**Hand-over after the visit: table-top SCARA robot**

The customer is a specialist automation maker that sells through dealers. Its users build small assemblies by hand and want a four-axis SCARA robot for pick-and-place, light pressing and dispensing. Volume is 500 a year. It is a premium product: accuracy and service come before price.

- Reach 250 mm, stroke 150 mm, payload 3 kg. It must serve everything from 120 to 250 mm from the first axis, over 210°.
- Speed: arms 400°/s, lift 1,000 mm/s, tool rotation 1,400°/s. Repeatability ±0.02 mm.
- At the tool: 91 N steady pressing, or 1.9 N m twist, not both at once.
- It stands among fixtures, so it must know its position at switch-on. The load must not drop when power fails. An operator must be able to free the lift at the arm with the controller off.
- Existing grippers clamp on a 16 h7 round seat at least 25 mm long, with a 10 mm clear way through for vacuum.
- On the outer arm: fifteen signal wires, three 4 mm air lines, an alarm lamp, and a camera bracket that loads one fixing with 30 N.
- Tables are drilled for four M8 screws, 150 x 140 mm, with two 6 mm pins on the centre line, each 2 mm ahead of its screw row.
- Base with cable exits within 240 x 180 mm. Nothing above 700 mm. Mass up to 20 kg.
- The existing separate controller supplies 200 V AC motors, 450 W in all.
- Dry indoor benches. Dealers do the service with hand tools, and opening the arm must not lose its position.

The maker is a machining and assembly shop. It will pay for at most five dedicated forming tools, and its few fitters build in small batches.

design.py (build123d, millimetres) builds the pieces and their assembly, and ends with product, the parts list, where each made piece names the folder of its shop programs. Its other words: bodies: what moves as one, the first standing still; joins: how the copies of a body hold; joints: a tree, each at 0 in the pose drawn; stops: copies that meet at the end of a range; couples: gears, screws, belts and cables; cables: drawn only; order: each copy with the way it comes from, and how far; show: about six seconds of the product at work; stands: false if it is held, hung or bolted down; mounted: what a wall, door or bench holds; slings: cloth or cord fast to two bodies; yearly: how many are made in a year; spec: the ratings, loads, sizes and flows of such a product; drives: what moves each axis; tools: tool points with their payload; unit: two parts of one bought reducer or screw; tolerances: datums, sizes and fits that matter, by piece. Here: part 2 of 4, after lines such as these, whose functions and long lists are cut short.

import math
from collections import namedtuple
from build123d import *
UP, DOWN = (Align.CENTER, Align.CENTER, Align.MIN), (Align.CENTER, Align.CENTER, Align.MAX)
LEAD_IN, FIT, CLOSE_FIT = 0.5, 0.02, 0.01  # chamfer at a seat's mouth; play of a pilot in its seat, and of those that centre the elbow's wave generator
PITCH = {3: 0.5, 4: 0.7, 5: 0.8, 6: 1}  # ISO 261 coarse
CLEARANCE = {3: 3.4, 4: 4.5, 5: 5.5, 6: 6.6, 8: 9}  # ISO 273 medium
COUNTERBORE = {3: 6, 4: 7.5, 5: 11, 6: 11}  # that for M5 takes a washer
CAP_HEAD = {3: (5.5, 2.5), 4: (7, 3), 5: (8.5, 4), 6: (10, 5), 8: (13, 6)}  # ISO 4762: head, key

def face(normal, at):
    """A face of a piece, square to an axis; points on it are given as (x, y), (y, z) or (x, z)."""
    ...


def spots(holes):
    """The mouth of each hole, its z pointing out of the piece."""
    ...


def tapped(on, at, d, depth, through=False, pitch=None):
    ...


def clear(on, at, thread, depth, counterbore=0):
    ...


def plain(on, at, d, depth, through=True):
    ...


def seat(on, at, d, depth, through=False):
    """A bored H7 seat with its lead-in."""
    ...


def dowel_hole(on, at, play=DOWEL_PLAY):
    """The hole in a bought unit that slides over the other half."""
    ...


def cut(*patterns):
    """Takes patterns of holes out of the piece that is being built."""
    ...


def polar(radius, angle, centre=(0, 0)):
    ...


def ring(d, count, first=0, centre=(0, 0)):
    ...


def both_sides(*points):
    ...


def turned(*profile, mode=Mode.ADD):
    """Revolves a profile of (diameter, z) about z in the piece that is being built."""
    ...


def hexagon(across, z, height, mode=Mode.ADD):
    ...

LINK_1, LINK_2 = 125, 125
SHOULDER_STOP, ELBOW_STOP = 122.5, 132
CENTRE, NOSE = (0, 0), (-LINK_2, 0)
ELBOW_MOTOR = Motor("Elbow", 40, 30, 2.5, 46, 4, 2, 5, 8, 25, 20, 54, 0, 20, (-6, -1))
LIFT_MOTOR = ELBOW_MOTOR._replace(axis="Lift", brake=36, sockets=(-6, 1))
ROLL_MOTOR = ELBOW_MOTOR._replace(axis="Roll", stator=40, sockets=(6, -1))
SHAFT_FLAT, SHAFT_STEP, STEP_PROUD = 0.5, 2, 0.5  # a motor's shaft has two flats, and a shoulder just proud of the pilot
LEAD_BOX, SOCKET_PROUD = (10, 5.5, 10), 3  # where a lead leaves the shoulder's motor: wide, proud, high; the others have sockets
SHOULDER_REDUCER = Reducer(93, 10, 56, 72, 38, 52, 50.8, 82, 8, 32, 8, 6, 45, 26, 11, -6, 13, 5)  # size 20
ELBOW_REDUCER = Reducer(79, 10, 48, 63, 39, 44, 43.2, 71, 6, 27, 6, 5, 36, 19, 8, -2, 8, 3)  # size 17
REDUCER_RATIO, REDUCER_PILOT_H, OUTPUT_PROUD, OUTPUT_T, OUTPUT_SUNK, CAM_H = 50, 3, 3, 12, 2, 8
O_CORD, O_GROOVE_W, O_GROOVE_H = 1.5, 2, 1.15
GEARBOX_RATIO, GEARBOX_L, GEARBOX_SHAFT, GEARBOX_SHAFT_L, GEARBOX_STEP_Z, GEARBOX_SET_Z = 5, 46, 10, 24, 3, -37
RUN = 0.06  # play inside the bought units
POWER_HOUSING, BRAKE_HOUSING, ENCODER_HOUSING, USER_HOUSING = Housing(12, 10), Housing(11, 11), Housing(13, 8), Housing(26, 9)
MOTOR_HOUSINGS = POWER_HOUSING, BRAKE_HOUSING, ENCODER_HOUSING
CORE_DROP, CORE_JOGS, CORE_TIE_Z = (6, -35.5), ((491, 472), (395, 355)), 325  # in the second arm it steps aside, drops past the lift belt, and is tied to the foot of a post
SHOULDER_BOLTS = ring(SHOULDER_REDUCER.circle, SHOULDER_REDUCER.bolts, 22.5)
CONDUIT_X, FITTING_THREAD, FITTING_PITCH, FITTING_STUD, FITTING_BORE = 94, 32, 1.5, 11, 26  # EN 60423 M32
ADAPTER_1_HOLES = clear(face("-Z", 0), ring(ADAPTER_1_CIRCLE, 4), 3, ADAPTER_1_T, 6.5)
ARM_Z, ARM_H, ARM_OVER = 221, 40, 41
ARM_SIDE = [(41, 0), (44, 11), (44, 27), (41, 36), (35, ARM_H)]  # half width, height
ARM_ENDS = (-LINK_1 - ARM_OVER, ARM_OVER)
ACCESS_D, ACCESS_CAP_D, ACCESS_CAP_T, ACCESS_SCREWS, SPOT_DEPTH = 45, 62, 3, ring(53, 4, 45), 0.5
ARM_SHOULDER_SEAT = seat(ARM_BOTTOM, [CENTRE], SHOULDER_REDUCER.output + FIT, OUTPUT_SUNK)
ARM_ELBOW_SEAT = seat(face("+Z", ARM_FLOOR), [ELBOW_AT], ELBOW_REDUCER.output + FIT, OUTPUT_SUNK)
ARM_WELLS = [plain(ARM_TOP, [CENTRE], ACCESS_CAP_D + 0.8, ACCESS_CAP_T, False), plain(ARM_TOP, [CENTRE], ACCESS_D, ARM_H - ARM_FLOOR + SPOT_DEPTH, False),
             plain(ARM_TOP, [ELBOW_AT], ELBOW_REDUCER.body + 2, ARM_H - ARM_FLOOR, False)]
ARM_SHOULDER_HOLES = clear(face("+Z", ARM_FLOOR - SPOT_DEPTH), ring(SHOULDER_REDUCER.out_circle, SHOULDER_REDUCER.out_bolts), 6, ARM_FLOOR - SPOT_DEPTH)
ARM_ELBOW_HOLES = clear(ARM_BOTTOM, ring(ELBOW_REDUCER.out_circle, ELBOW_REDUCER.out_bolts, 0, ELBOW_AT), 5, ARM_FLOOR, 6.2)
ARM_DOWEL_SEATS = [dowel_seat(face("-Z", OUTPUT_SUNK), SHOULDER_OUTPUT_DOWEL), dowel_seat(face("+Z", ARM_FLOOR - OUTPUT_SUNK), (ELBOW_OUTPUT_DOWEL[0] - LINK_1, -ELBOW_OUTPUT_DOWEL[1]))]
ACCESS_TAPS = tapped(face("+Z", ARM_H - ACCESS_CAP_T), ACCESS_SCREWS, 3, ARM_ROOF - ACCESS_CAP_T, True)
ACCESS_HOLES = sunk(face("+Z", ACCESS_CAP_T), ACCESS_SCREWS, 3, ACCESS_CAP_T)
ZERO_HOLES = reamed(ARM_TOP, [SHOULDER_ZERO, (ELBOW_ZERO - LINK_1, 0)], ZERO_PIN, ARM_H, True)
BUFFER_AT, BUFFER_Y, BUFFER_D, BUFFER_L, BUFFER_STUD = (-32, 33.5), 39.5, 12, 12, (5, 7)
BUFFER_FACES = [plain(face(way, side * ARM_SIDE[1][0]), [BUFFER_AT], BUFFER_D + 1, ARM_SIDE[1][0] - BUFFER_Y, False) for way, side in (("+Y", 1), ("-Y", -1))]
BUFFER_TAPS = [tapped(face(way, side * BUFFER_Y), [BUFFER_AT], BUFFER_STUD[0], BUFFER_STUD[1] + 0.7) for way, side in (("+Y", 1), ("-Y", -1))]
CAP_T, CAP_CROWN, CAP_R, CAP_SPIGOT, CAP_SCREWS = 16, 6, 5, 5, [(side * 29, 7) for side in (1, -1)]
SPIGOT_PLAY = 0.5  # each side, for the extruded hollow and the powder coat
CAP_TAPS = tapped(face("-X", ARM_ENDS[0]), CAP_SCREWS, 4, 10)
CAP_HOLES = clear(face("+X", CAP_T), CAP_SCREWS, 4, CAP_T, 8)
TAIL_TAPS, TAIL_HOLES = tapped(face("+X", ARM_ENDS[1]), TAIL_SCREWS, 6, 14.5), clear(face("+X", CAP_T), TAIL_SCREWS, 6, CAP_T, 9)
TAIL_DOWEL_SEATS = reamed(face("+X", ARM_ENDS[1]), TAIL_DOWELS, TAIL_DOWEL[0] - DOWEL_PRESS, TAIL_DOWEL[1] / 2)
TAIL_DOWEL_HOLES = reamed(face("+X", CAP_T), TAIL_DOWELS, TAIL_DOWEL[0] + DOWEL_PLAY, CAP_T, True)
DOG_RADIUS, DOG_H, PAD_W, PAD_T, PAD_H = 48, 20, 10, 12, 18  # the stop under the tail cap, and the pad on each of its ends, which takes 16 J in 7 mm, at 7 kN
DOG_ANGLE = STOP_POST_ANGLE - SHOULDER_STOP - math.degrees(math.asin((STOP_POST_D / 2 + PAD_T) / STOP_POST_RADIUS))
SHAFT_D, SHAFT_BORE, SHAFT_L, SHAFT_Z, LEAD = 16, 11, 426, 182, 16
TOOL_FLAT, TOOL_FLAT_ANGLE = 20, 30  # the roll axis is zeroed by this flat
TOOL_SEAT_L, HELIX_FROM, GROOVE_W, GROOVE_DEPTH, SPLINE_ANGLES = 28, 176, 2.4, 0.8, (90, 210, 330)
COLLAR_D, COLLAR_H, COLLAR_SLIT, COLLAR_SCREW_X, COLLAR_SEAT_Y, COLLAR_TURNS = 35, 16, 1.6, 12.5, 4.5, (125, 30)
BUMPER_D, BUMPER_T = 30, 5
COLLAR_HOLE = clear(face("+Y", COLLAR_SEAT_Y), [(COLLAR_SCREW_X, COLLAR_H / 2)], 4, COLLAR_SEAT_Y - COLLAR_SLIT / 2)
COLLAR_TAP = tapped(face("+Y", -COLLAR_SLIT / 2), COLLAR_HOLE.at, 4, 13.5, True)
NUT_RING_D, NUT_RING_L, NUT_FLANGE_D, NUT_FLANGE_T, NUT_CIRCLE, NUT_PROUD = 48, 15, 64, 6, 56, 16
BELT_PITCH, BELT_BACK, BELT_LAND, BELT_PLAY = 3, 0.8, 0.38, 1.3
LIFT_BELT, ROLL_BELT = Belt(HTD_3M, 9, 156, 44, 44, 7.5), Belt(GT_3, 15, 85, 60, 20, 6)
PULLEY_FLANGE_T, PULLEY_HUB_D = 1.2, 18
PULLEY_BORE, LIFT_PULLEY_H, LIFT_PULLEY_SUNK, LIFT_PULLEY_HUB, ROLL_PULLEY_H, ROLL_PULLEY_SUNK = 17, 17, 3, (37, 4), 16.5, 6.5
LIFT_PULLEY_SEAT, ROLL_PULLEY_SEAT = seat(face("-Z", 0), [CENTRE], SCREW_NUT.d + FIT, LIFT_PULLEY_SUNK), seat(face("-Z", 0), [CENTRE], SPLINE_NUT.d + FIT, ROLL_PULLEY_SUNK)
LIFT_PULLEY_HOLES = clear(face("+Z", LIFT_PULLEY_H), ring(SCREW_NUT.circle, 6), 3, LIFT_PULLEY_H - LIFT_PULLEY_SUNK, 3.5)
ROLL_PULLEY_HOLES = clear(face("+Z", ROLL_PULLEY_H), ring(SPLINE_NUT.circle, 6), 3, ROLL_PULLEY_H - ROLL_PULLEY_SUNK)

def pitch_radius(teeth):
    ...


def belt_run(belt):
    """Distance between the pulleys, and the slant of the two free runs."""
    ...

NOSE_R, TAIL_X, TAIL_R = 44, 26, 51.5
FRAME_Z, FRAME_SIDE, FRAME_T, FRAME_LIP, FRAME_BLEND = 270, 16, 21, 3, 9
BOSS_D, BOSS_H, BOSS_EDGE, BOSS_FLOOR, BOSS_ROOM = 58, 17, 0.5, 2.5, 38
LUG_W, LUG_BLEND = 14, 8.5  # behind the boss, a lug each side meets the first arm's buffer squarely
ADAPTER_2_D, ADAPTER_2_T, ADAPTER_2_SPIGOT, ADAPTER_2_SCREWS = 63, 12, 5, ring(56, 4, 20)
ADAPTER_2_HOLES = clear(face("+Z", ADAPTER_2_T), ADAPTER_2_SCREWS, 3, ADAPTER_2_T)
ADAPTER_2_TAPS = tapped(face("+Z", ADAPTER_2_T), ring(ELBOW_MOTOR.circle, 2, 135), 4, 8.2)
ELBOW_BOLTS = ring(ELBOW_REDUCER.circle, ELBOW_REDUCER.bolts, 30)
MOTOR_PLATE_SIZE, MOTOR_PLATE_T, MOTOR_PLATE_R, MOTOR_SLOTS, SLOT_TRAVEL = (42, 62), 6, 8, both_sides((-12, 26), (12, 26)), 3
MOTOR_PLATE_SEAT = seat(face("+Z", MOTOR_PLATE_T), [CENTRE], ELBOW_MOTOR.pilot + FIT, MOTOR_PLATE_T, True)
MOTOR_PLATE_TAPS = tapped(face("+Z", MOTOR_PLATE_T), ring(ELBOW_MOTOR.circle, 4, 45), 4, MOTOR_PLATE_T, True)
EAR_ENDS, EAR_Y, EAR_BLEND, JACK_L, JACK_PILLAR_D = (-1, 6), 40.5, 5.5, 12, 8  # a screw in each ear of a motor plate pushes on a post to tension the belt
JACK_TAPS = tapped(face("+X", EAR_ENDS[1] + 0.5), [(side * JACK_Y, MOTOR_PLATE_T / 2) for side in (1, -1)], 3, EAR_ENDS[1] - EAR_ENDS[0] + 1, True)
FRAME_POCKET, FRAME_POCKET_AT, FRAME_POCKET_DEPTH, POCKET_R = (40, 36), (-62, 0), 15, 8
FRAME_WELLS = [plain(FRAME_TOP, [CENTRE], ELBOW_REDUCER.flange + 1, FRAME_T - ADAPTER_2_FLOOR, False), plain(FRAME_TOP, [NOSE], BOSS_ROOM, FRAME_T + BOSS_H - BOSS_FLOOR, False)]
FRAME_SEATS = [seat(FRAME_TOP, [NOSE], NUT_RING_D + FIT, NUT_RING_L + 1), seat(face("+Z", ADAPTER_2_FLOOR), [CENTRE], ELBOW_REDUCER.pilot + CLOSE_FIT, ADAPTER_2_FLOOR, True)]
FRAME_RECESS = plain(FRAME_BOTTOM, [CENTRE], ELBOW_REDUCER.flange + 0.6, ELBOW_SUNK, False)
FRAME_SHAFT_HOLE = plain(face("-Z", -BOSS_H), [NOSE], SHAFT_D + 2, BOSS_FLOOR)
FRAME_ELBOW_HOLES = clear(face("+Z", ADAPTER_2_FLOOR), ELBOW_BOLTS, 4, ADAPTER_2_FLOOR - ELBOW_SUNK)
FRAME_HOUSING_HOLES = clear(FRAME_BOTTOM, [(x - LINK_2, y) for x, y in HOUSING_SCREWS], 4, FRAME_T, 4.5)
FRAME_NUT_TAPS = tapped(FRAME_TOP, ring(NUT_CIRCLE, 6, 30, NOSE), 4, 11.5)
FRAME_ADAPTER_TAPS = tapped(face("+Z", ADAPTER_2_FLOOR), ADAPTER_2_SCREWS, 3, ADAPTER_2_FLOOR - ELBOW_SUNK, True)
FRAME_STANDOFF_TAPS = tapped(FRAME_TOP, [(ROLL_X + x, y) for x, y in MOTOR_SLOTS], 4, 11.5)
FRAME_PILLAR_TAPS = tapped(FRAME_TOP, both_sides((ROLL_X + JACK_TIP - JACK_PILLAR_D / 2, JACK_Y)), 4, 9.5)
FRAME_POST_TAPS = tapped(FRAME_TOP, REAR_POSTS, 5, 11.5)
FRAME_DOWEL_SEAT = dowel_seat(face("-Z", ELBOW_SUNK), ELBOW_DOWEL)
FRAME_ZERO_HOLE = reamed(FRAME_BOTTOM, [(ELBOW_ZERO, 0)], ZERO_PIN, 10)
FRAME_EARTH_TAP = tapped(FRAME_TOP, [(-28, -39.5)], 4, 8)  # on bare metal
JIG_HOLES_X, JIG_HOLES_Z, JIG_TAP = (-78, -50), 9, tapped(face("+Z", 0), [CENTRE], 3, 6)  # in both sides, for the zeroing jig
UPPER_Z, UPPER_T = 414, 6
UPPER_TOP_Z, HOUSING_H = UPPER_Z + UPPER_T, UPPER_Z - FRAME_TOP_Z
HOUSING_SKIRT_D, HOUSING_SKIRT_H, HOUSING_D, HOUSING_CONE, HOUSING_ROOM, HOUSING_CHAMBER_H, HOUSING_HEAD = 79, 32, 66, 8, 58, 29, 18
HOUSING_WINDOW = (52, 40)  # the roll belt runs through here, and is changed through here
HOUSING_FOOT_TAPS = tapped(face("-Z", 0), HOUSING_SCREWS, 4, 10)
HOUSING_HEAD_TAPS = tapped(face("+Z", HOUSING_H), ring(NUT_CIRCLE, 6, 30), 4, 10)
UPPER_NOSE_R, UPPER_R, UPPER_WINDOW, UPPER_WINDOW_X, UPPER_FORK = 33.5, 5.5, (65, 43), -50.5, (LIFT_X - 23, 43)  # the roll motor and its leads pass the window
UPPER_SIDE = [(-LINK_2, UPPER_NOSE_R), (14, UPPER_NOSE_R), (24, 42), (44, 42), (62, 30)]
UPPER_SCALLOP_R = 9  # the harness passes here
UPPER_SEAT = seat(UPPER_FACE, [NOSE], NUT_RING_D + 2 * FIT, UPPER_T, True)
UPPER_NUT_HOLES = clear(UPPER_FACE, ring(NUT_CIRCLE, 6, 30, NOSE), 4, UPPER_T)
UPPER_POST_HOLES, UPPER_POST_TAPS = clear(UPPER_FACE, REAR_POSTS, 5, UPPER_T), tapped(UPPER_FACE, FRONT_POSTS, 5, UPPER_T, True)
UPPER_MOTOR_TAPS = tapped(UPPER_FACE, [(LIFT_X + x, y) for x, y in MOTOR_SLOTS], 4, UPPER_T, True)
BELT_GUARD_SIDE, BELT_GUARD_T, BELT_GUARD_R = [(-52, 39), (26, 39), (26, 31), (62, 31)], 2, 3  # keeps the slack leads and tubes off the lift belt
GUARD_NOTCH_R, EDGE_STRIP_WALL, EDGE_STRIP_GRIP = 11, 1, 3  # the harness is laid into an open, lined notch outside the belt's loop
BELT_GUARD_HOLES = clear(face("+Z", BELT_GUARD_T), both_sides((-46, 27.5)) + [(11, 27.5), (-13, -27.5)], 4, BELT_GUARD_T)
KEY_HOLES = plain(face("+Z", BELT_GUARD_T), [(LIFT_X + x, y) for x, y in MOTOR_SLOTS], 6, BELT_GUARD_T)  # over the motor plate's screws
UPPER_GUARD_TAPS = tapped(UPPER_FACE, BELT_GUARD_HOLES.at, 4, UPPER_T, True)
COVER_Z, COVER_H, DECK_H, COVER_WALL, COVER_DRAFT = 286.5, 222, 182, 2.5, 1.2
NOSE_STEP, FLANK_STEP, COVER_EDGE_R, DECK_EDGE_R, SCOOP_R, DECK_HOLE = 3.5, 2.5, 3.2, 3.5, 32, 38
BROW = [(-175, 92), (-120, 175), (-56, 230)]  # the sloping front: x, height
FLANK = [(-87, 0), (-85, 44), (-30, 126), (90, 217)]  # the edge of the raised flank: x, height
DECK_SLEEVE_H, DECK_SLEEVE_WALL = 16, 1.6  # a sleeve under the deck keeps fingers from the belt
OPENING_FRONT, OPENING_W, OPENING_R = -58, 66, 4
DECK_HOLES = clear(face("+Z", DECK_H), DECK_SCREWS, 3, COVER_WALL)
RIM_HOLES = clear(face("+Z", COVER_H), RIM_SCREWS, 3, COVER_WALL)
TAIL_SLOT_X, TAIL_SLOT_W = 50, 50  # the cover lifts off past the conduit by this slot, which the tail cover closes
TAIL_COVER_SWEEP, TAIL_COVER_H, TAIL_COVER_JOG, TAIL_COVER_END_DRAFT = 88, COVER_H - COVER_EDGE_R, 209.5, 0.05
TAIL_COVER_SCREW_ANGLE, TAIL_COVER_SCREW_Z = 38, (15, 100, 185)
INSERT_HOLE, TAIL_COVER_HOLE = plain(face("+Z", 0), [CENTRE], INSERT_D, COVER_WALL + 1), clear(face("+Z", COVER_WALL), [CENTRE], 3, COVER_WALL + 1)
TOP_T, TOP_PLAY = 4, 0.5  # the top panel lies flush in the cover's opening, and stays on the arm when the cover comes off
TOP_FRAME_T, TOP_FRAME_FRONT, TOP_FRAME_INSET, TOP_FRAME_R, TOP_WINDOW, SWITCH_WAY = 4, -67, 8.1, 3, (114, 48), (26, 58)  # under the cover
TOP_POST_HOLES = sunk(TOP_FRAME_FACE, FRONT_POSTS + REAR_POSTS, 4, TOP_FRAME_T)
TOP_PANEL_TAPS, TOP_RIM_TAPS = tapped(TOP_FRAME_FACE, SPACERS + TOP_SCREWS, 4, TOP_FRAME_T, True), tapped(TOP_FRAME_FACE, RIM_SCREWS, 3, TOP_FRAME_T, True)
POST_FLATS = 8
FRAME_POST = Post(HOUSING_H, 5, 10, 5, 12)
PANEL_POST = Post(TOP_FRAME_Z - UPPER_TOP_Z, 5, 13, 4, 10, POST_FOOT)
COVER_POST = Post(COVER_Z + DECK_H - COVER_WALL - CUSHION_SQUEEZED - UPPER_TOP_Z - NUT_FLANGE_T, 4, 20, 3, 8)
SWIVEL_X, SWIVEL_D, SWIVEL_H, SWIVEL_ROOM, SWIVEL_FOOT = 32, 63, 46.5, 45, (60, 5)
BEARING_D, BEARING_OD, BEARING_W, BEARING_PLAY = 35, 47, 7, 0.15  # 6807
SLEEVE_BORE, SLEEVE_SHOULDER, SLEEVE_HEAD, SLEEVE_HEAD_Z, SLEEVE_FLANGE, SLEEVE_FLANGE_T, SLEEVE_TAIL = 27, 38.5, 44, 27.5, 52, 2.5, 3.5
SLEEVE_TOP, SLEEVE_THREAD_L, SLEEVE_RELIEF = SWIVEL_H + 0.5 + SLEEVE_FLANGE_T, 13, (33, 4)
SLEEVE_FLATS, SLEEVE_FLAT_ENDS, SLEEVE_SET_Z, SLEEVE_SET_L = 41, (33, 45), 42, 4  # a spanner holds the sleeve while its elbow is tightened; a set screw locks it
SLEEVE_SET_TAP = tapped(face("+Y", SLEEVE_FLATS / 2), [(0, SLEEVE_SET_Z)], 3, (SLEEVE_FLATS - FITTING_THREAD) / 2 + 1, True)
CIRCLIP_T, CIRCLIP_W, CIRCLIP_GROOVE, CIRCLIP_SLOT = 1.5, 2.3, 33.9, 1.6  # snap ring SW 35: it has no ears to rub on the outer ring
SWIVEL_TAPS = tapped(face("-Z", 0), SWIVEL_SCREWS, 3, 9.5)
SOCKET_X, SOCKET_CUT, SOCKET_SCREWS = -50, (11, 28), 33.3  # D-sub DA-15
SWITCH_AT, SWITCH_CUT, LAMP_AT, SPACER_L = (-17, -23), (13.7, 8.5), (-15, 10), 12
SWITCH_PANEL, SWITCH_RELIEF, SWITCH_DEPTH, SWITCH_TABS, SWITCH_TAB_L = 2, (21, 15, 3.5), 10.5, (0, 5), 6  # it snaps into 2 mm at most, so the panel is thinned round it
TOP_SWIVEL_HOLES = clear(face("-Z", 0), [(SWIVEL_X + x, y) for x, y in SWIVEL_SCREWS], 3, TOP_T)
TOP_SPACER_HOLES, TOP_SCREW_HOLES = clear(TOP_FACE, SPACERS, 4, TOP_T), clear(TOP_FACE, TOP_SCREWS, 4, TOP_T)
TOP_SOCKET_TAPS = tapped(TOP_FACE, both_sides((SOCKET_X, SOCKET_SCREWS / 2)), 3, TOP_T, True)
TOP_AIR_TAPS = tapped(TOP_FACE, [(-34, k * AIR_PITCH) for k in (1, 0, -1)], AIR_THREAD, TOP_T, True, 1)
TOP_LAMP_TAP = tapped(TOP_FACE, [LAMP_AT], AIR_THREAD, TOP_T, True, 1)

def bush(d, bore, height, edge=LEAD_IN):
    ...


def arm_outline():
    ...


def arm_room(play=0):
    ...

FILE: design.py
def make_first_arm():
    start, length = Plane.YZ.offset(ARM_ENDS[0]), ARM_ENDS[1] - ARM_ENDS[0]
    with BuildPart() as arm:
        extrude(start * arm_outline(), length, dir=(1, 0, 0))
        extrude(start * arm_room(), length, dir=(1, 0, 0), mode=Mode.SUBTRACT)
        cut(*ARM_WELLS, ARM_SHOULDER_SEAT, ARM_ELBOW_SEAT, ARM_SHOULDER_HOLES, ARM_ELBOW_HOLES, *ARM_DOWEL_SEATS)
        cut(ACCESS_TAPS, ZERO_HOLES, *BUFFER_FACES, *BUFFER_TAPS, CAP_TAPS, TAIL_TAPS, TAIL_DOWEL_SEATS)
    return arm.part


def cap_plan():
    half = ARM_SIDE[1][0]
    with BuildSketch() as plan:
        with BuildLine():
            Polyline((CAP_T - CAP_CROWN, half), (0, half), (0, -half), (CAP_T - CAP_CROWN, -half))
            ThreePointArc((CAP_T - CAP_CROWN, -half), (CAP_T, 0), (CAP_T - CAP_CROWN, half))
        make_face()
        fillet(plan.vertices().group_by(Axis.X)[-1], CAP_R)
    return plan.sketch


def cap_body():
    with BuildPart() as cap:
        extrude(Plane.YZ * arm_room(SPIGOT_PLAY), CAP_SPIGOT, dir=(-1, 0, 0))
        chamfer(cap.faces().sort_by(Axis.X)[0].edges(), LEAD_IN)
        with BuildPart():
            extrude(Plane.YZ * arm_outline(), CAP_T, dir=(1, 0, 0))
            extrude(cap_plan(), ARM_H, dir=(0, 0, 1), mode=Mode.INTERSECT)
    return cap.part


def make_arm_end_cap():
    with BuildPart() as cap:
        add(cap_body())
        cut(CAP_HOLES)
    return cap.part


def dog_plan():
    """The shoulder's stop: it clears the ring, and its ends point at the shoulder's axis."""
    axis = (-ARM_OVER, 0)
    with BuildSketch() as outline:
        Polygon(axis, *both_sides(polar(2 * DOG_RADIUS, -DOG_ANGLE, axis)), align=None)
        add(cap_plan(), mode=Mode.INTERSECT)
        with Locations(axis):
            Circle(DOG_RADIUS, mode=Mode.SUBTRACT)
    return outline.sketch


def make_arm_tail_cap():
    with BuildPart() as cap:
        add(cap_body())
        extrude(dog_plan(), DOG_H, dir=(0, 0, -1))
        cut(TAIL_HOLES, TAIL_DOWEL_HOLES)
    return cap.part


def make_access_cap():
    with BuildPart() as cap:
        Cylinder(ACCESS_CAP_D / 2, ACCESS_CAP_T, align=UP)
        cut(ACCESS_HOLES)
    return cap.part


# ================================================================ second arm
TAPER = math.asin((TAIL_R - NOSE_R) / (TAIL_X + LINK_2))


def plan(grow=0):
    """The second arm from above: two circles and their tangents."""
    angle = 90 + math.degrees(TAPER)
    nose, tail = both_sides(polar(NOSE_R + grow, angle, NOSE)), both_sides(polar(TAIL_R + grow, angle, (TAIL_X, 0)))
    with BuildSketch() as outline:
        with BuildLine():
            ThreePointArc(nose[0], (-LINK_2 - NOSE_R - grow, 0), nose[1])
            Line(nose[1], tail[1])
            ThreePointArc(tail[1], (TAIL_X + TAIL_R + grow, 0), tail[0])
            Line(tail[0], nose[0])
        make_face()
    return outline.sketch


def half_width(x, grow=0):
    return (NOSE_R + grow) / math.cos(TAPER) + (x + LINK_2) * math.tan(TAPER)


def frame_outline():
    x = FLANK[0][0]
    ramp = [(x - 6, half_width(x - 6)), (x + 1, half_width(x + 1, FLANK_STEP))]
    angle = 90 + math.degrees(TAPER)
    side = [polar(NOSE_R, angle, NOSE), *ramp, polar(TAIL_R + FLANK_STEP, angle, (TAIL_X, 0))]
    other = [(u, -v) for u, v in side]
    with BuildSketch() as outline:
        with BuildLine():
            ThreePointArc(side[0], (-LINK_2 - NOSE_R, 0), other[0])
            Polyline(*other)
            ThreePointArc(other[-1], (TAIL_X + TAIL_R + FLANK_STEP, 0), side[-1])
            Polyline(*reversed(side))
        make_face()
        fillet(outline.vertices().filter_by_position(Axis.X, x - 7, x + 2), FRAME_BLEND)
    return outline.sketch


def jig_spots():
    """The mouths of the jig holes, square to the frame's tapered sides."""
    return [Plane((x, side * half_width(x, FLANK_STEP), JIG_HOLES_Z), z_dir=(-math.sin(TAPER), side * math.cos(TAPER), 0)) for x in JIG_HOLES_X for side in (1, -1)]


def frame_pocket():
    with BuildSketch() as pocket:
        with Locations(FRAME_POCKET_AT):
            RectangleRounded(*FRAME_POCKET, POCKET_R)
    return pocket.sketch


def boss_outline():
    reach = LINK_2 * math.sin(math.radians(ELBOW_STOP)) - BUFFER_Y - BUFFER_L
    aside = LINK_1 + BUFFER_AT[0] + LINK_2 * math.cos(math.radians(ELBOW_STOP))
    lug = [polar(aside + side * LUG_W / 2, -ELBOW_STOP, polar(out, 90 - ELBOW_STOP, NOSE)) for side, out in ((1, 0), (1, reach), (-1, reach))]
    with BuildSketch() as outline:
        Polygon(*lug, *[(x, -y) for x, y in reversed(lug)], align=None)
        with Locations(NOSE):
            Circle(BOSS_D / 2)
        fillet([v for v in outline.vertices() if abs(math.dist((v.X, v.Y), NOSE) - BOSS_D / 2) < 0.01 and abs(v.Y) > 1], LUG_BLEND)
    return outline.sketch


def make_second_arm_frame():
    with BuildPart() as frame:
        extrude(frame_outline(), FRAME_SIDE, dir=(0, 0, 1))
        extrude(plan(-FRAME_LIP), FRAME_T, dir=(0, 0, 1))
        extrude(boss_outline(), BOSS_H, dir=(0, 0, -1))
        chamfer(frame.edges().group_by(Axis.Z)[0], BOSS_EDGE)
        extrude(Pos(0, 0, FRAME_T) * frame_pocket(), -FRAME_POCKET_DEPTH, mode=Mode.SUBTRACT)
        cut(*FRAME_WELLS, *FRAME_SEATS, FRAME_RECESS, FRAME_SHAFT_HOLE, FRAME_ELBOW_HOLES, FRAME_HOUSING_HOLES, FRAME_DOWEL_SEAT, FRAME_ZERO_HOLE)
        cut(FRAME_NUT_TAPS, FRAME_ADAPTER_TAPS, FRAME_STANDOFF_TAPS, FRAME_PILLAR_TAPS, FRAME_POST_TAPS, FRAME_EARTH_TAP)
        with Locations(*jig_spots()):
            cut(JIG_TAP)
    return frame.part


ADAPTER_2_GROOVE = (ELBOW_REDUCER.pilot - 2 * O_GROOVE_H, -3.5, -3.5 + O_GROOVE_W)  # root, from, to


def make_elbow_adapter():
    spigot, bore, (root, low, high) = ELBOW_REDUCER.pilot, ELBOW_MOTOR.pilot + CLOSE_FIT, ADAPTER_2_GROOVE
    with BuildPart() as adapter:
        bush(ADAPTER_2_D, bore, ADAPTER_2_T)
        turned((bore + 1, -ADAPTER_2_SPIGOT), (spigot - 1, -ADAPTER_2_SPIGOT), (spigot, LEAD_IN - ADAPTER_2_SPIGOT), (spigot, low), (root, low), (root, high), (spigot, high), (spigot, 1), (bore, 1), (bore, LEAD_IN - ADAPTER_2_SPIGOT))
        cut(ADAPTER_2_HOLES, ADAPTER_2_TAPS)
    return adapter.part


HOUSING_OUTSIDE = [(HOUSING_SKIRT_D - 1, 0), (HOUSING_SKIRT_D, LEAD_IN), (HOUSING_SKIRT_D, HOUSING_SKIRT_H), (HOUSING_D, HOUSING_SKIRT_H + HOUSING_CONE), (HOUSING_D, HOUSING_H - LEAD_IN), (HOUSING_D - 1, HOUSING_H)]
HOUSING_INSIDE = [(NUT_FLANGE_D + FIT + 1, 0), (NUT_FLANGE_D + FIT, LEAD_IN), (NUT_FLANGE_D + FIT, HOUSING_CHAMBER_H), (HOUSING_ROOM, HOUSING_CHAMBER_H + 3), (HOUSING_ROOM, HOUSING_H - HOUSING_HEAD - 5),
                  (NUT_RING_D + FIT, HOUSING_H - HOUSING_HEAD), (NUT_RING_D + FIT, HOUSING_H - LEAD_IN), (NUT_RING_D + FIT + 1, HOUSING_H)]


def make_nut_housing():
    with BuildPart() as housing:
        turned(*HOUSING_OUTSIDE, *reversed(HOUSING_INSIDE))
        Box(HOUSING_SKIRT_D, *HOUSING_WINDOW, align=(Align.MIN, Align.CENTER, Align.MIN), mode=Mode.SUBTRACT)
        cut(HOUSING_FOOT_TAPS, HOUSING_HEAD_TAPS)
    return housing.part


def upper_outline():
    with BuildSketch() as outline:
        Polygon(*[(x, -y) for x, y in UPPER_SIDE], *reversed(UPPER_SIDE), align=None)
        fillet(outline.vertices().filter_by_position(Axis.X, -100, 50), UPPER_R)
        with Locations(NOSE):
            Circle(UPPER_NOSE_R)
        with Locations((UPPER_FORK[0], 0)):
            RectangleRounded(60, UPPER_FORK[1], UPPER_R, align=(Align.MIN, Align.CENTER), mode=Mode.SUBTRACT)
        with Locations((UPPER_WINDOW_X, 0)):
            RectangleRounded(*UPPER_WINDOW, UPPER_R, mode=Mode.SUBTRACT)
        with Locations(CORE_DROP):
            Circle(UPPER_SCALLOP_R, mode=Mode.SUBTRACT)
    return outline.sketch


def make_upper_plate():
    with BuildPart() as plate:
        extrude(upper_outline(), UPPER_T, dir=(0, 0, 1))
        cut(UPPER_SEAT, UPPER_NUT_HOLES, UPPER_POST_HOLES, UPPER_POST_TAPS, UPPER_MOTOR_TAPS, UPPER_GUARD_TAPS)
    return plate.part


def motor_plate_outline():
    with BuildSketch() as outline:
        RectangleRounded(*MOTOR_PLATE_SIZE, MOTOR_PLATE_R)
        with Locations((EAR_ENDS[0], 0)):
            RectangleRounded(EAR_ENDS[1] - EAR_ENDS[0], 2 * EAR_Y, 1, align=(Align.MIN, Align.CENTER))
        fillet([v for v in outline.vertices() if abs(abs(v.Y) - MOTOR_PLATE_SIZE[1] / 2) < 0.01 and round(v.X, 2) in EAR_ENDS], EAR_BLEND)
        with Locations(*MOTOR_SLOTS):
            SlotCenterToCenter(SLOT_TRAVEL, CLEARANCE[4], mode=Mode.SUBTRACT)
    return outline.sketch


def make_motor_plate():
    with BuildPart() as plate:
        extrude(motor_plate_outline(), MOTOR_PLATE_T)
        cut(MOTOR_PLATE_SEAT, MOTOR_PLATE_TAPS, JACK_TAPS)
    return plate.part


def make_belt_guard():
    with BuildPart() as guard:
        with BuildSketch() as outline:
            Polygon(*[(x, -y) for x, y in BELT_GUARD_SIDE], *reversed(BELT_GUARD_SIDE), align=None)
            with Locations(CORE_DROP):
                Circle(GUARD_NOTCH_R, mode=Mode.SUBTRACT)
                Rectangle(2 * GUARD_NOTCH_R, GUARD_NOTCH_R, align=(Align.CENTER, Align.MAX), mode=Mode.SUBTRACT)
            fillet([v for v in outline.vertices() if round(abs(v.Y), 2) in dict(BELT_GUARD_SIDE).values()], BELT_GUARD_R)
        extrude(amount=BELT_GUARD_T, dir=(0, 0, 1))
        cut(BELT_GUARD_HOLES, KEY_HOLES)
    return guard.part


def post_relief(post):
    """Diameter and width of the thread relief under a post's shoulder."""
    return post.stud - 1.5 * PITCH[post.stud], 2 if post.stud > 3 else 0.5


def hex_post(post, flats=POST_FLATS):
    (neck, width), tip = post_relief(post), PITCH[post.stud] * 0.75
    with BuildPart() as pillar:
        foot, foot_h = post.foot or (0, 0)
        hexagon(flats, foot_h, post.length - foot_h)
        if foot:
            Cylinder(foot / 2, foot_h, align=UP)
        turned((0, 0), (neck, 0), (neck, -width), (post.stud, -width), (post.stud, tip - post.stud_l), (post.stud - 2 * tip, -post.stud_l), (0, -post.stud_l))
        cut(tapped(face("+Z", post.length), [CENTRE], post.thread, post.thread_l))
    return pillar.part


def make_frame_post():
    return hex_post(FRAME_POST)


def make_panel_post():
    return hex_post(PANEL_POST)


def make_cover_post():
    return hex_post(COVER_POST)

def tip_diameter(teeth):
    return 2 * (pitch_radius(teeth) - BELT_LAND)


def toothed_section(form, teeth):
    """The section of pulley stock."""
    tip = tip_diameter(teeth) / 2
    root = (tip - form.depth + form.root_r, 0)
    foot = polar(form.root_r, 90 + form.flank, root)
    mouth = polar(form.depth, form.flank, foot)
    with BuildSketch() as groove:
        with BuildLine():
            Polyline(foot, mouth, (mouth[0], -mouth[1]), (foot[0], -foot[1]))
            ThreePointArc((foot[0], -foot[1]), (tip - form.depth, 0), foot)
        make_face()
    with BuildSketch() as section:
        Circle(tip)
        with PolarLocations(0, teeth):
            add(groove.sketch, mode=Mode.SUBTRACT)
        fillet([v for v in section.vertices() if math.hypot(v.X, v.Y) > tip - 0.01], form.tip_r)
    return section.sketch


def make_lift_pulley():
    hub, hub_h = LIFT_PULLEY_HUB
    with BuildPart() as pulley:
        Cylinder(hub / 2, hub_h, align=UP)
        extrude(Pos(0, 0, hub_h) * toothed_section(LIFT_BELT.form, LIFT_BELT.nut_teeth), LIFT_PULLEY_H - hub_h, dir=(0, 0, 1))
        cut(LIFT_PULLEY_SEAT, plain(face("-Z", 0), [CENTRE], PULLEY_BORE, LIFT_PULLEY_H))
        cut(LIFT_PULLEY_HOLES)
    return pulley.part


def make_roll_pulley():
    with BuildPart() as pulley:
        extrude(toothed_section(ROLL_BELT.form, ROLL_BELT.nut_teeth), ROLL_PULLEY_H, dir=(0, 0, 1))
        cut(ROLL_PULLEY_SEAT, plain(face("-Z", 0), [CENTRE], PULLEY_BORE, ROLL_PULLEY_H))
        cut(ROLL_PULLEY_HOLES)
    return pulley.part


def collar_screw_seat():
    """The clamp screw's seat, open to the rim."""
    with BuildSketch(Plane.XZ.offset(-COLLAR_SEAT_Y)) as slot:
        SlotCenterPoint((COLLAR_D / 2, COLLAR_H / 2), (COLLAR_SCREW_X, COLLAR_H / 2), COUNTERBORE[COLLAR_HOLE.d])
    return slot.sketch


def make_stop_collar():
    with BuildPart() as collar:
        bush(COLLAR_D, SHAFT_D + FIT, COLLAR_H)
        Box(COLLAR_D, COLLAR_SLIT, COLLAR_H, align=(Align.MIN, Align.CENTER, Align.MIN), mode=Mode.SUBTRACT)
        extrude(collar_screw_seat(), COLLAR_D, dir=(0, 1, 0), mode=Mode.SUBTRACT)
        cut(COLLAR_HOLE, COLLAR_TAP)
    return collar.part


def drafted(grow, height, past):
    with BuildPart() as trunk:
        extrude(Pos(0, 0, -past) * plan(grow + past * math.tan(math.radians(COVER_DRAFT))), height + past, dir=(0, 0, 1), taper=COVER_DRAFT)
    return trunk.part


def cover_body(wall=0, past=0):
    """The cover's outer body, or with a wall its room, which may run on below the rim."""
    with BuildSketch(Plane.XZ) as brow:
        arc = Edge.make_three_point_arc(*BROW)
        with Locations(arc.arc_center):
            Circle(arc.radius - wall)
        with Locations((BROW[0][0] - 10, -20)):
            Rectangle(300, BROW[0][1] + 15, align=Align.MIN)
        with Locations((BROW[2][0], -20)):
            Rectangle(200, COVER_H + 40, align=Align.MIN)
    with BuildPart() as trunk:
        add(drafted(-wall, COVER_H - wall, past))
        extrude(brow.sketch, TAIL_R + 10, both=True, mode=Mode.INTERSECT)
        fillet([edge for edge in trunk.edges() if edge.bounding_box().min.Z > BROW[0][1]], COVER_EDGE_R - wall)
    with BuildPart() as nose:
        add(drafted(-NOSE_STEP - wall, DECK_H - wall, past))
        fillet(nose.edges().group_by(Axis.Z)[-1], DECK_EDGE_R - wall)
    foot, knee, middle, end = [(x + wall * dx, z - wall * dz) for (x, z), (dx, dz) in zip(FLANK, ((1, 0), (1, 0.3), (0.75, 0.7), (0.5, 0.9)))]
    with BuildPart() as flank:
        add(drafted(FLANK_STEP - wall, COVER_H, past))
        with BuildSketch(Plane.XZ):
            with BuildLine():
                Polyline(end, (end[0], -knee[1]), (2 * foot[0] - knee[0], 2 * foot[1] - knee[1]), knee)
                ThreePointArc(knee, middle, end)
            make_face()
        extrude(amount=TAIL_R + 10, both=True, mode=Mode.INTERSECT)
    with BuildPart() as body:
        add([trunk.part, nose.part, flank.part])
        with Locations((*NOSE, DECK_H - wall)):
            Cone(SCOOP_R + wall, SCOOP_R + wall + 1.5, COVER_H - DECK_H, align=UP, mode=Mode.SUBTRACT)  # room for the collar
    return body.part


DECK_SLEEVE_DRAFT = DECK_SLEEVE_H * math.tan(math.radians(COVER_DRAFT))


def cover_room(past):
    with BuildPart() as room:
        add(cover_body(COVER_WALL, past))
        with Locations((*NOSE, DECK_H)):
            Cone(DECK_HOLE / 2 + DECK_SLEEVE_WALL, DECK_HOLE / 2 + DECK_SLEEVE_WALL + DECK_SLEEVE_DRAFT, DECK_SLEEVE_H, align=DOWN, mode=Mode.SUBTRACT)
    return room.part


def cover_opening(play=0):
    with BuildSketch() as opening:
        with Locations((OPENING_FRONT + play, 0)):
            Rectangle(SWIVEL_X - OPENING_FRONT - play, OPENING_W - 2 * play, align=(Align.MIN, Align.CENTER))
        fillet(opening.vertices().group_by(Axis.X)[0], OPENING_R - play)
        with Locations((SWIVEL_X, 0)):
            Circle(OPENING_W / 2 - play)
    return opening.sketch


def cover_windows():
    """The openings in the cover's top and deck."""
    with BuildPart() as windows:
        extrude(Pos(0, 0, COVER_H) * cover_opening(), COVER_WALL, dir=(0, 0, -1))
        with Locations((*NOSE, DECK_H)):
            Cone(DECK_HOLE / 2, DECK_HOLE / 2 + DECK_SLEEVE_DRAFT, DECK_SLEEVE_H, align=DOWN)
        with Locations(*spots(DECK_HOLES), *spots(RIM_HOLES)):
            Cylinder(CLEARANCE[3] / 2, COVER_WALL, align=DOWN)
    return windows.part


def tail_radius(z, step=FLANK_STEP):
    return TAIL_R + step - z * math.tan(math.radians(COVER_DRAFT))


def tail_spots():
    """Where the tail cover's screws enter the cover, square to its wall."""
    rise = math.tan(math.radians(COVER_DRAFT))
    return [Plane((*polar(tail_radius(z), angle, (TAIL_X, 0)), z), z_dir=(*polar(1, angle), rise)).location for z in TAIL_COVER_SCREW_Z for angle in (TAIL_COVER_SCREW_ANGLE, -TAIL_COVER_SCREW_ANGLE)]


def tail_slot(length=TAIL_R):
    with BuildPart() as slot:
        with Locations((TAIL_SLOT_X, 0, 0)):
            Box(length, TAIL_SLOT_W, COVER_H, align=(Align.MIN, Align.CENTER, Align.MIN))
    return slot.part


def make_cover():
    with BuildPart() as cover:
        add(cover_body())
        add(cover_room(1), mode=Mode.SUBTRACT)
        add(cover_windows(), mode=Mode.SUBTRACT)
        add(tail_slot(), mode=Mode.SUBTRACT)
        with Locations(*tail_spots()):
            cut(INSERT_HOLE)
    return cover.part


def tail_cover_line(out, low, high):
    """A face of the tail cover as (radius, z), so far out from the cover: it steps in where the raised flank ends."""
    jog = TAIL_COVER_JOG + out * math.tan(math.radians(22.5))
    return [(tail_radius(z, step) + out, z) for z, step in ((low, FLANK_STEP), (jog, FLANK_STEP), (jog + FLANK_STEP, 0), (high, 0))]


def tail_cover_shell():
    inside, outside = tail_cover_line(0, TAIL_COVER_END_DRAFT, TAIL_COVER_H - TAIL_COVER_END_DRAFT), tail_cover_line(COVER_WALL, 0, TAIL_COVER_H)
    with BuildPart() as shell:
        with BuildSketch(Plane((TAIL_X, 0, 0), x_dir=(*polar(1, -TAIL_COVER_SWEEP / 2), 0), z_dir=(*polar(1, -90 - TAIL_COVER_SWEEP / 2), 0))):
            Polygon(*outside, *reversed(inside), align=None)
        revolve(axis=Axis((TAIL_X, 0, 0), (0, 0, 1)), revolution_arc=TAIL_COVER_SWEEP)
    return shell.part


def make_tail_cover():
    with BuildPart() as cover:
        add(tail_cover_shell())
        with Locations(*tail_spots()):
            cut(TAIL_COVER_HOLE)
    return cover.part


def top_frame_outline():
    with BuildSketch() as window:
        RectangleRounded(*TOP_WINDOW, TOP_FRAME_R)
        with Locations((SWITCH_AT[0], 0)):
            RectangleRounded(*SWITCH_WAY, TOP_FRAME_R)
    with BuildSketch() as outline:
        add(plan(-TOP_FRAME_INSET))
        with Locations((TOP_FRAME_FRONT, 0)):
            Rectangle(2 * LINK_2, 2 * TAIL_R, align=(Align.MAX, Align.CENTER), mode=Mode.SUBTRACT)
        fillet(outline.vertices().group_by(Axis.X)[0], 2 * TOP_FRAME_R)
        add(window.sketch, mode=Mode.SUBTRACT)
    return outline.sketch


def make_top_frame():
    with BuildPart() as frame:
        extrude(top_frame_outline(), TOP_FRAME_T, dir=(0, 0, 1))
        cut(TOP_POST_HOLES, TOP_PANEL_TAPS, TOP_RIM_TAPS)
    return frame.part


def top_outline():
    with BuildSketch() as outline:
        with Locations((TAIL_X, 0)):  # a tongue fills the top of the cover's slot
            Circle(tail_radius(TAIL_COVER_H, 0) - TOP_PLAY)
            Rectangle(TAIL_R, TAIL_SLOT_W - 2 * TOP_PLAY, align=(Align.MIN, Align.CENTER), mode=Mode.INTERSECT)
        add(cover_opening(TOP_PLAY))
        with Locations((SWIVEL_X, 0)):
            Circle(SWIVEL_ROOM / 2, mode=Mode.SUBTRACT)
        with Locations((SOCKET_X, 0)):
            RectangleRounded(*SOCKET_CUT, 2, mode=Mode.SUBTRACT)
        with Locations(SWITCH_AT):
            RectangleRounded(*SWITCH_CUT, 0.5, mode=Mode.SUBTRACT)
    return outline.sketch


def switch_relief():
    with BuildSketch() as pocket:
        with Locations(SWITCH_AT):
            RectangleRounded(*SWITCH_RELIEF)
    return pocket.sketch


def make_top_panel():
    with BuildPart() as plate:
        extrude(top_outline(), TOP_T, dir=(0, 0, 1))
        extrude(switch_relief(), TOP_T - SWITCH_PANEL, mode=Mode.SUBTRACT)
        cut(TOP_SWIVEL_HOLES, TOP_SPACER_HOLES, TOP_SCREW_HOLES, TOP_SOCKET_TAPS, TOP_AIR_TAPS, TOP_LAMP_TAP)
    return plate.part


SWIVEL_SEAT_H = 2 * BEARING_W + BEARING_PLAY
SWIVEL_OUTSIDE = [(SWIVEL_FOOT[0] - 0.6, 0), (SWIVEL_FOOT[0], 0.3), SWIVEL_FOOT, (SWIVEL_D - 1, SWIVEL_FOOT[1]), (SWIVEL_D, SWIVEL_FOOT[1] + LEAD_IN), (SWIVEL_D, SWIVEL_H - 1.5), (SWIVEL_D - 3, SWIVEL_H)]
SWIVEL_INSIDE = [(BEARING_OD + 1, 0), (BEARING_OD + 0.01, LEAD_IN), (BEARING_OD + 0.01, SWIVEL_SEAT_H), (SWIVEL_ROOM, SWIVEL_SEAT_H), (SWIVEL_ROOM, SWIVEL_H - LEAD_IN), (SWIVEL_ROOM + 1, SWIVEL_H)]
SLEEVE_OUTSIDE = [(BEARING_D - 1, -SLEEVE_TAIL), (BEARING_D - 0.01, LEAD_IN - SLEEVE_TAIL), (BEARING_D - 0.01, 2 * BEARING_W), (SLEEVE_SHOULDER, 2 * BEARING_W), (SLEEVE_SHOULDER, SLEEVE_HEAD_Z - 3), (SLEEVE_HEAD, SLEEVE_HEAD_Z),
                  (SLEEVE_HEAD, SLEEVE_TOP - SLEEVE_FLANGE_T), (SLEEVE_FLANGE, SLEEVE_TOP - SLEEVE_FLANGE_T), (SLEEVE_FLANGE, SLEEVE_TOP - LEAD_IN), (SLEEVE_FLANGE - 1, SLEEVE_TOP)]


def make_swivel_housing():
    with BuildPart() as housing:
        turned(*SWIVEL_OUTSIDE, *reversed(SWIVEL_INSIDE))
        cut(SWIVEL_TAPS)
    return housing.part


def make_swivel_sleeve():
    (relief, width), thread_end = SLEEVE_RELIEF, SLEEVE_TOP - SLEEVE_THREAD_L
    with BuildPart() as sleeve:
        turned(*SLEEVE_OUTSIDE, (FITTING_THREAD, SLEEVE_TOP), (FITTING_THREAD, thread_end), (relief, thread_end), (relief, thread_end - width), (SLEEVE_BORE, thread_end - width), (SLEEVE_BORE, 1 - SLEEVE_TAIL), (SLEEVE_BORE + 2, -SLEEVE_TAIL))
        turned((CIRCLIP_GROOVE, 0), (BEARING_D + 1, 0), (BEARING_D + 1, -CIRCLIP_SLOT), (CIRCLIP_GROOVE, -CIRCLIP_SLOT), mode=Mode.SUBTRACT)
        with Locations(*[(0, side * (SLEEVE_FLATS + SLEEVE_HEAD) / 2, SLEEVE_FLAT_ENDS[0]) for side in (1, -1)]):
            Box(SLEEVE_HEAD, SLEEVE_HEAD, SLEEVE_FLAT_ENDS[1] - SLEEVE_FLAT_ENDS[0], align=UP, mode=Mode.SUBTRACT)
        cut(SLEEVE_SET_TAP)
    return sleeve.part


# ================================================================ bought drives
# Teeth, rollers, balls and windings inside the units are left out
def motor_section(motor, fluted=True):
    with BuildSketch() as section:
        Rectangle(motor.frame, motor.frame)
        Circle(motor.circle / 2 + motor.screw, mode=Mode.INTERSECT)
        if fluted:  # the way to the flange's screws
            with Locations(*ring(motor.circle + 10, 4, 45)):
                RectangleRounded(*[CAP_HEAD[motor.screw][0] + 8] * 2, CAP_HEAD[motor.screw][0] / 2 + 0.4, mode=Mode.SUBTRACT)
    return section.sketch


def motor_holes(motor):
    return clear(face("-Z", -motor.flange), ring(motor.circle, motor.screws, 45), motor.screw, motor.flange)


def lead_levels(motor):
    """Where the power, brake and encoder leads leave, behind the mounting face."""
    return 14 - motor.stator, -motor.stator - motor.brake / 2, -motor.stator - motor.brake - motor.encoder / 2


def motor_socket(motor, level):
    """The mouth of a motor's socket; x is the way that its plug's lead leaves."""
    aside, way = motor.sockets
    return Plane((aside, motor.frame / 2 + SOCKET_PROUD, lead_levels(motor)[level]), x_dir=(way, 0, 0), z_dir=(0, 1, 0)).location


def lead_outlet(motor, level):
    """Adds a socket, or the box of a fixed lead, to the part of a motor that is being built."""
    if motor.sockets:
        housing = MOTOR_HOUSINGS[level]
        with Locations(motor_socket(motor, level)):
            Box(*housing, SOCKET_PROUD + 1, align=DOWN)
            add(bay_room(housing, None if housing == BRAKE_HOUSING else motor.axis), mode=Mode.SUBTRACT)
    else:
        with Locations((0, motor.frame / 2 - 1, lead_levels(motor)[level])):
            Box(LEAD_BOX[0], LEAD_BOX[1] + 1, LEAD_BOX[2], align=(Align.CENTER, Align.MIN, Align.CENTER))


def motor_stator(motor):
    """Case, windings and bearings of a servo motor; its shaft points up from the mounting face."""
    with BuildPart() as stator:
        extrude(motor_section(motor, False), -motor.flange)
        extrude(motor_section(motor), -motor.stator)
        turned((0, 0), (motor.pilot, 0), (motor.pilot, motor.pilot_h - 0.3), (motor.pilot - 0.6, motor.pilot_h), (0, motor.pilot_h))
        lead_outlet(motor, 0)
        Cylinder((motor.shaft + RUN) / 2, 3 * motor.stator, mode=Mode.SUBTRACT)
        journal = motor.shaft + SHAFT_STEP + RUN
        turned((0, motor.pilot_h), (journal, motor.pilot_h), (journal, -10), (motor.rotor + 1, -10), (motor.rotor + 1, 8 - motor.stator), (0, 8 - motor.stator), mode=Mode.SUBTRACT)
        cut(motor_holes(motor))
    return stator.part


def shaft_flats(d, end, length):
    with Locations((0, 0, end)):
        with PolarLocations(d - SHAFT_FLAT, 2, 0, 180):
            Box(d, d, length, align=DOWN, mode=Mode.SUBTRACT)


def end_tap(motor, unit):
    return tapped(face("+Z", motor.shaft_l), [CENTRE], unit.end_screw, 2.5 * unit.end_screw)


def motor_rotor(motor, unit=None):
    """With a strain wave unit, the shaft's end is tapped for the wave generator."""
    with BuildPart() as rotor:
        d, rear, tail, step = motor.shaft, 8 + RUN - motor.stator, -motor.stator - motor.brake - motor.encoder / 2, motor.pilot_h + STEP_PROUD
        turned((0, motor.shaft_l), (d - 1, motor.shaft_l), (d, motor.shaft_l - LEAD_IN), (d, step), (d + SHAFT_STEP, step), (d + SHAFT_STEP, -10 - RUN), (motor.rotor, -10 - RUN), (motor.rotor, rear), (d, rear), (d, tail), (0, tail))
        shaft_flats(d, motor.shaft_l, motor.shaft_l - 5)
        if unit:
            cut(end_tap(motor, unit))
    return rotor.part


def motor_encoder(motor):
    with BuildPart() as encoder:
        top = -motor.stator - motor.brake
        extrude(Pos(0, 0, top) * motor_section(motor), -motor.encoder)
        chamfer(encoder.faces().sort_by(Axis.Z)[0].edges(), 1)
        lead_outlet(motor, 2)
        cut(plain(face("+Z", top), [CENTRE], motor.shaft + 1, motor.encoder / 2 + 1))
    return encoder.part


def make_lift_brake():
    with BuildPart() as brake:
        extrude(Pos(0, 0, -LIFT_MOTOR.stator) * motor_section(LIFT_MOTOR), -LIFT_MOTOR.brake)
        lead_outlet(LIFT_MOTOR, 1)
        cut(plain(face("+Z", -LIFT_MOTOR.stator), [CENTRE], LIFT_MOTOR.shaft + RUN, LIFT_MOTOR.brake))
    return brake.part


def race(d, z, size):
    """The square row of crossed rollers or balls between two rings."""
    return [(d, z - size), (d + 2 * size, z), (d, z + size)]


def circular_spline(unit, *patterns):
    """The flange of a strain wave unit; z = 0 is its face toward the motor."""
    groove = unit.pilot + 2 * O_GROOVE_W
    with BuildPart() as spline:
        turned((unit.cup + 0.2, -REDUCER_PILOT_H), (unit.pilot - 0.6, -REDUCER_PILOT_H), (unit.pilot, 0.3 - REDUCER_PILOT_H), (unit.pilot, O_GROOVE_H), (groove, O_GROOVE_H), (groove, 0),
               (unit.flange - 1, 0), (unit.flange, LEAD_IN), (unit.flange, unit.flange_t), (unit.cup + 0.2, unit.flange_t))
        cut(*patterns)
    return spline.part


def bearing_outer_ring(unit):
    d, top = unit.output + 6 + RUN, unit.length - OUTPUT_PROUD
    with BuildPart() as outer:
        turned((d, unit.flange_t), *race(d, top - 11, 3), (d, top), (unit.body - 1, top), (unit.body, top - LEAD_IN), (unit.body, unit.flange_t))
    return outer.part


def output_taps(unit):
    return tapped(face("+Z", unit.length), ring(unit.out_circle, unit.out_bolts), unit.out_screw, OUTPUT_T, True)


def bearing_inner_ring(unit, dowel):
    d, top, floor = unit.output + 6, unit.length - OUTPUT_PROUD, unit.length - OUTPUT_T
    with BuildPart() as inner:
        turned((unit.cup + 1.5, unit.flange_t + 4), (d, unit.flange_t + 4), *race(d, top - 11, 3), (d, top), (unit.output, top), (unit.output, unit.length - 0.3), (unit.output - 0.6, unit.length), (0, unit.length), (0, floor), (unit.cup + 1.5, floor))
        cut(output_taps(unit), dowel_hole(face("+Z", unit.length), dowel))
    return inner.part


def flexspline(unit):
    floor = unit.length - OUTPUT_T
    with BuildPart() as cup:
        turned((unit.cup - 1, -1), (unit.cup, -1), (unit.cup, floor - 1), (unit.cup - 8, floor - 1), (unit.cup - 8, floor), (0, floor), (0, floor - 3), (unit.cup - 14, floor - 3), (unit.cup - 14, floor - 1.6), (unit.cup - 1, floor - 1.6))
    return cup.part


def hub_taps(hub, shaft, z, thread):
    """Two set screws at right angles, one on each flat of the shaft."""
    return [tapped(face(way, hub / 2), [(0, z)], thread, (hub - shaft) / 2 + SHAFT_FLAT, True) for way in ("+X", "+Y")]


def end_hole(unit):
    return clear(face("+Z", unit.hub_top), [CENTRE], unit.end_screw, CAM_H)


def wave_generator(unit, motor, thread, setback):
    """Its bore bottoms on the shaft's end, and a screw holds it there; the motor's face lies setback behind the flange's."""
    bore, floor = motor.shaft + CLOSE_FIT, motor.shaft_l - setback
    with BuildPart() as generator:
        Cylinder((unit.cup - 1.1) / 2, CAM_H, align=UP)
        turned((0, -unit.hub_l), (unit.hub, -unit.hub_l), (unit.hub, unit.hub_top), (0, unit.hub_top))
        cut(seat(face("-Z", -unit.hub_l), [CENTRE], bore, unit.hub_l + floor), end_hole(unit), *hub_taps(unit.hub, motor.shaft, unit.set_z, thread))
    return generator.part


SHOULDER_FLANGE_HOLES = clear(face("+Z", SHOULDER_REDUCER.flange_t), SHOULDER_BOLTS, 5, SHOULDER_REDUCER.flange_t)
SHOULDER_FLANGE_TAPS = tapped(face("-Z", 0), ADAPTER_1_HOLES.at, 3, 8)
ELBOW_FLANGE_TAPS = tapped(face("-Z", 0), ELBOW_BOLTS, 4, ELBOW_REDUCER.flange_t, True)
GEARBOX_TAPS = tapped(face("-Z", -GEARBOX_L), ring(ROLL_MOTOR.circle, 2, 135), 4, 9, True)
GEARBOX_HUB = 18
GEARBOX_HUB_TAP = hub_taps(GEARBOX_HUB, ROLL_MOTOR.shaft, GEARBOX_SET_Z, 3)[0]


def make_roll_gearbox_case():
    with BuildPart() as case:
        extrude(motor_section(ROLL_MOTOR, False), -ROLL_MOTOR.flange)
        extrude(motor_section(ROLL_MOTOR), -GEARBOX_L)
        with BuildSketch(Plane.XY.offset(-GEARBOX_L)):  # the motor's two ears
            add(motor_section(ROLL_MOTOR, False))
            Rectangle(2 * ROLL_MOTOR.frame, 16, rotation=135, mode=Mode.INTERSECT)
        extrude(amount=GEARBOX_TAPS.depth)
        Cylinder(ROLL_MOTOR.pilot / 2, ROLL_MOTOR.pilot_h, align=UP)
        turned((0, 3), (GEARBOX_SHAFT + SHAFT_STEP + RUN, 3), (GEARBOX_SHAFT + SHAFT_STEP + RUN, -8), (30, -8), (30, -18), (GEARBOX_HUB + RUN, -18), (GEARBOX_HUB + RUN, 3 - GEARBOX_L), (ROLL_MOTOR.pilot + FIT, 3 - GEARBOX_L), (ROLL_MOTOR.pilot + FIT, -GEARBOX_L), (0, -GEARBOX_L), mode=Mode.SUBTRACT)
        cut(motor_holes(ROLL_MOTOR), GEARBOX_TAPS, plain(face("+X", ROLL_MOTOR.frame / 2), [(0, GEARBOX_SET_Z)], 5, ROLL_MOTOR.frame / 2))
    return case.part


def make_roll_gearbox_output():
    with BuildPart() as carrier:
        turned((0, GEARBOX_SHAFT_L), (GEARBOX_SHAFT - 1, GEARBOX_SHAFT_L), (GEARBOX_SHAFT, GEARBOX_SHAFT_L - LEAD_IN), (GEARBOX_SHAFT, GEARBOX_STEP_Z), (GEARBOX_SHAFT + SHAFT_STEP, GEARBOX_STEP_Z),
               (GEARBOX_SHAFT + SHAFT_STEP, -8 - RUN), (29, -8 - RUN), (29, RUN - 18), (0, RUN - 18))
        shaft_flats(GEARBOX_SHAFT, GEARBOX_SHAFT_L, GEARBOX_SHAFT_L - GEARBOX_STEP_Z - 1)
    return carrier.part


def make_roll_gearbox_input():
    with BuildPart() as hub:
        turned((0, -18.5), (GEARBOX_HUB, -18.5), (GEARBOX_HUB, 4 - GEARBOX_L), (ROLL_MOTOR.shaft + 0.01, 4 - GEARBOX_L), (ROLL_MOTOR.shaft + 0.01, -20), (0, -20))
        cut(GEARBOX_HUB_TAP)
    return hub.part


def pulley_taps(belt, bore):
    return hub_taps(PULLEY_HUB_D, bore, belt.hub_l / 2, 3)


def motor_pulley(belt, bore):
    low, width = belt.hub_l + PULLEY_FLANGE_T, belt.width + BELT_PLAY
    with BuildPart() as pulley:
        extrude(Pos(0, 0, low) * toothed_section(belt.form, belt.motor_teeth), width, dir=(0, 0, 1))
        with Locations((0, 0, belt.hub_l), (0, 0, low + width)):
            Cylinder(pitch_radius(belt.motor_teeth) + 2, PULLEY_FLANGE_T, align=UP)
        Cylinder(PULLEY_HUB_D / 2, belt.hub_l, align=UP)
        cut(plain(face("-Z", 0), [CENTRE], bore + 0.01, 2 * low + width), *pulley_taps(belt, bore))
    return pulley.part


def timing_belt(belt):
    """The belt in place: the nut's pulley at the origin, the motor's along +x."""
    big, small, (apart, slant) = pitch_radius(belt.nut_teeth), pitch_radius(belt.motor_teeth), belt_run(belt)
    run, top, wrap = apart * math.cos(slant), math.pi / 2 - slant, small * (math.pi - 2 * slant)

    def point(s, out):
        if s < run:
            return polar(s, -math.degrees(slant), polar(big + out, math.degrees(top)))
        if s < run + wrap:
            return polar(small + out, math.degrees(top - (s - run) / small), (apart, 0))
        if s < 2 * run + wrap:
            return polar(s - run - wrap, 180 + math.degrees(slant), polar(small + out, -math.degrees(top), (apart, 0)))
        return polar(big + out, -math.degrees(top + (s - 2 * run - wrap) / big))

    tooth = [(-u, h) for u, h in reversed(belt.form.tooth)] + belt.form.tooth
    with BuildPart() as loop:
        with BuildSketch(Plane.XY.offset(-belt.width / 2)):
            with BuildLine():
                ends = [point(s, BELT_BACK) for s in (0, run, run + wrap, 2 * run + wrap)]
                Line(ends[0], ends[1])
                ThreePointArc(ends[1], (apart + small + BELT_BACK, 0), ends[2])
                Line(ends[2], ends[3])
                ThreePointArc(ends[3], (-big - BELT_BACK, 0), ends[0])
            make_face()
            Polygon(*reversed([point((k + 0.5) * BELT_PITCH + u, -BELT_LAND - h) for k in range(belt.teeth) for u, h in tooth]), align=None, mode=Mode.SUBTRACT)
        extrude(amount=belt.width, dir=(0, 0, 1))
    return loop.part


GROOVE_CENTRE = SHAFT_D / 2 + GROOVE_W / 2 - GROOVE_DEPTH


def make_screw_spline_shaft():
    with BuildPart() as turn:
        with BuildSketch(Plane.XZ):
            with Locations((GROOVE_CENTRE, 0)):
                Circle(GROOVE_W / 2 + 0.1)
        sweep(path=Edge.make_helix(LEAD, LEAD, GROOVE_CENTRE), is_frenet=True)
    with BuildPart() as shaft:
        bush(SHAFT_D, SHAFT_BORE, SHAFT_L)  # the tool seat is 16 h7
        for z in range(HELIX_FROM, SHAFT_L - LEAD, LEAD):
            add(Pos(0, 0, z) * turn.part, mode=Mode.SUBTRACT)
        with Locations(*[polar(GROOVE_CENTRE, angle) for angle in SPLINE_ANGLES]):  # they run out at the tip, so that it enters the spline nut
            Cylinder(GROOVE_W / 2, SHAFT_L, align=UP, mode=Mode.SUBTRACT)
        with PolarLocations(SHAFT_D - SHAFT_FLAT, 1, TOOL_FLAT_ANGLE):
            Box(SHAFT_D, SHAFT_D, TOOL_FLAT, align=UP, mode=Mode.SUBTRACT)
    return shaft.part


NUT_FLANGE_HOLES = clear(face("+Z", NUT_FLANGE_T), ring(NUT_CIRCLE, 6, 30), 4, NUT_FLANGE_T)


def nut_taps(nut):
    return tapped(face("+Z", NUT_PROUD), ring(nut.circle, 6), 3, 10)


def nut_bearing(nut):
    """The flanged outer ring that a nut runs in; z = 0 is the flange's seat."""
    d = nut.d + RUN
    with BuildPart() as outer:
        turned((d, -NUT_RING_L), *race(d, -10, 2), *race(d, 1, 2), (d, NUT_FLANGE_T), (NUT_FLANGE_D - 0.6, NUT_FLANGE_T), (NUT_FLANGE_D, NUT_FLANGE_T - 0.3), (NUT_FLANGE_D, 0), (NUT_RING_D, 0), (NUT_RING_D, 0.3 - NUT_RING_L), (NUT_RING_D - 0.6, -NUT_RING_L))
        cut(NUT_FLANGE_HOLES)
    return outer.part


def rotary_nut(nut, ball_rows=()):
    low = NUT_PROUD - nut.length
    with BuildPart() as body:
        turned((SHAFT_D + RUN, low), (nut.d, low), *race(nut.d, -10, 2), *race(nut.d, 1, 2), (nut.d, NUT_PROUD - 0.3), (nut.d - 0.6, NUT_PROUD), (SHAFT_D + RUN, NUT_PROUD))
        for angle in ball_rows:
            with Locations((*polar(GROOVE_CENTRE, angle), low)):
                Cylinder((GROOVE_W - RUN) / 2, nut.length, align=UP)
        cut(nut_taps(nut))
    return body.part


# ================================================================ bought fittings
def make_bumper():
    with BuildPart() as bumper:
        bush(BUMPER_D, 0.975 * SHAFT_D, BUMPER_T, 0.3)
    return bumper.part
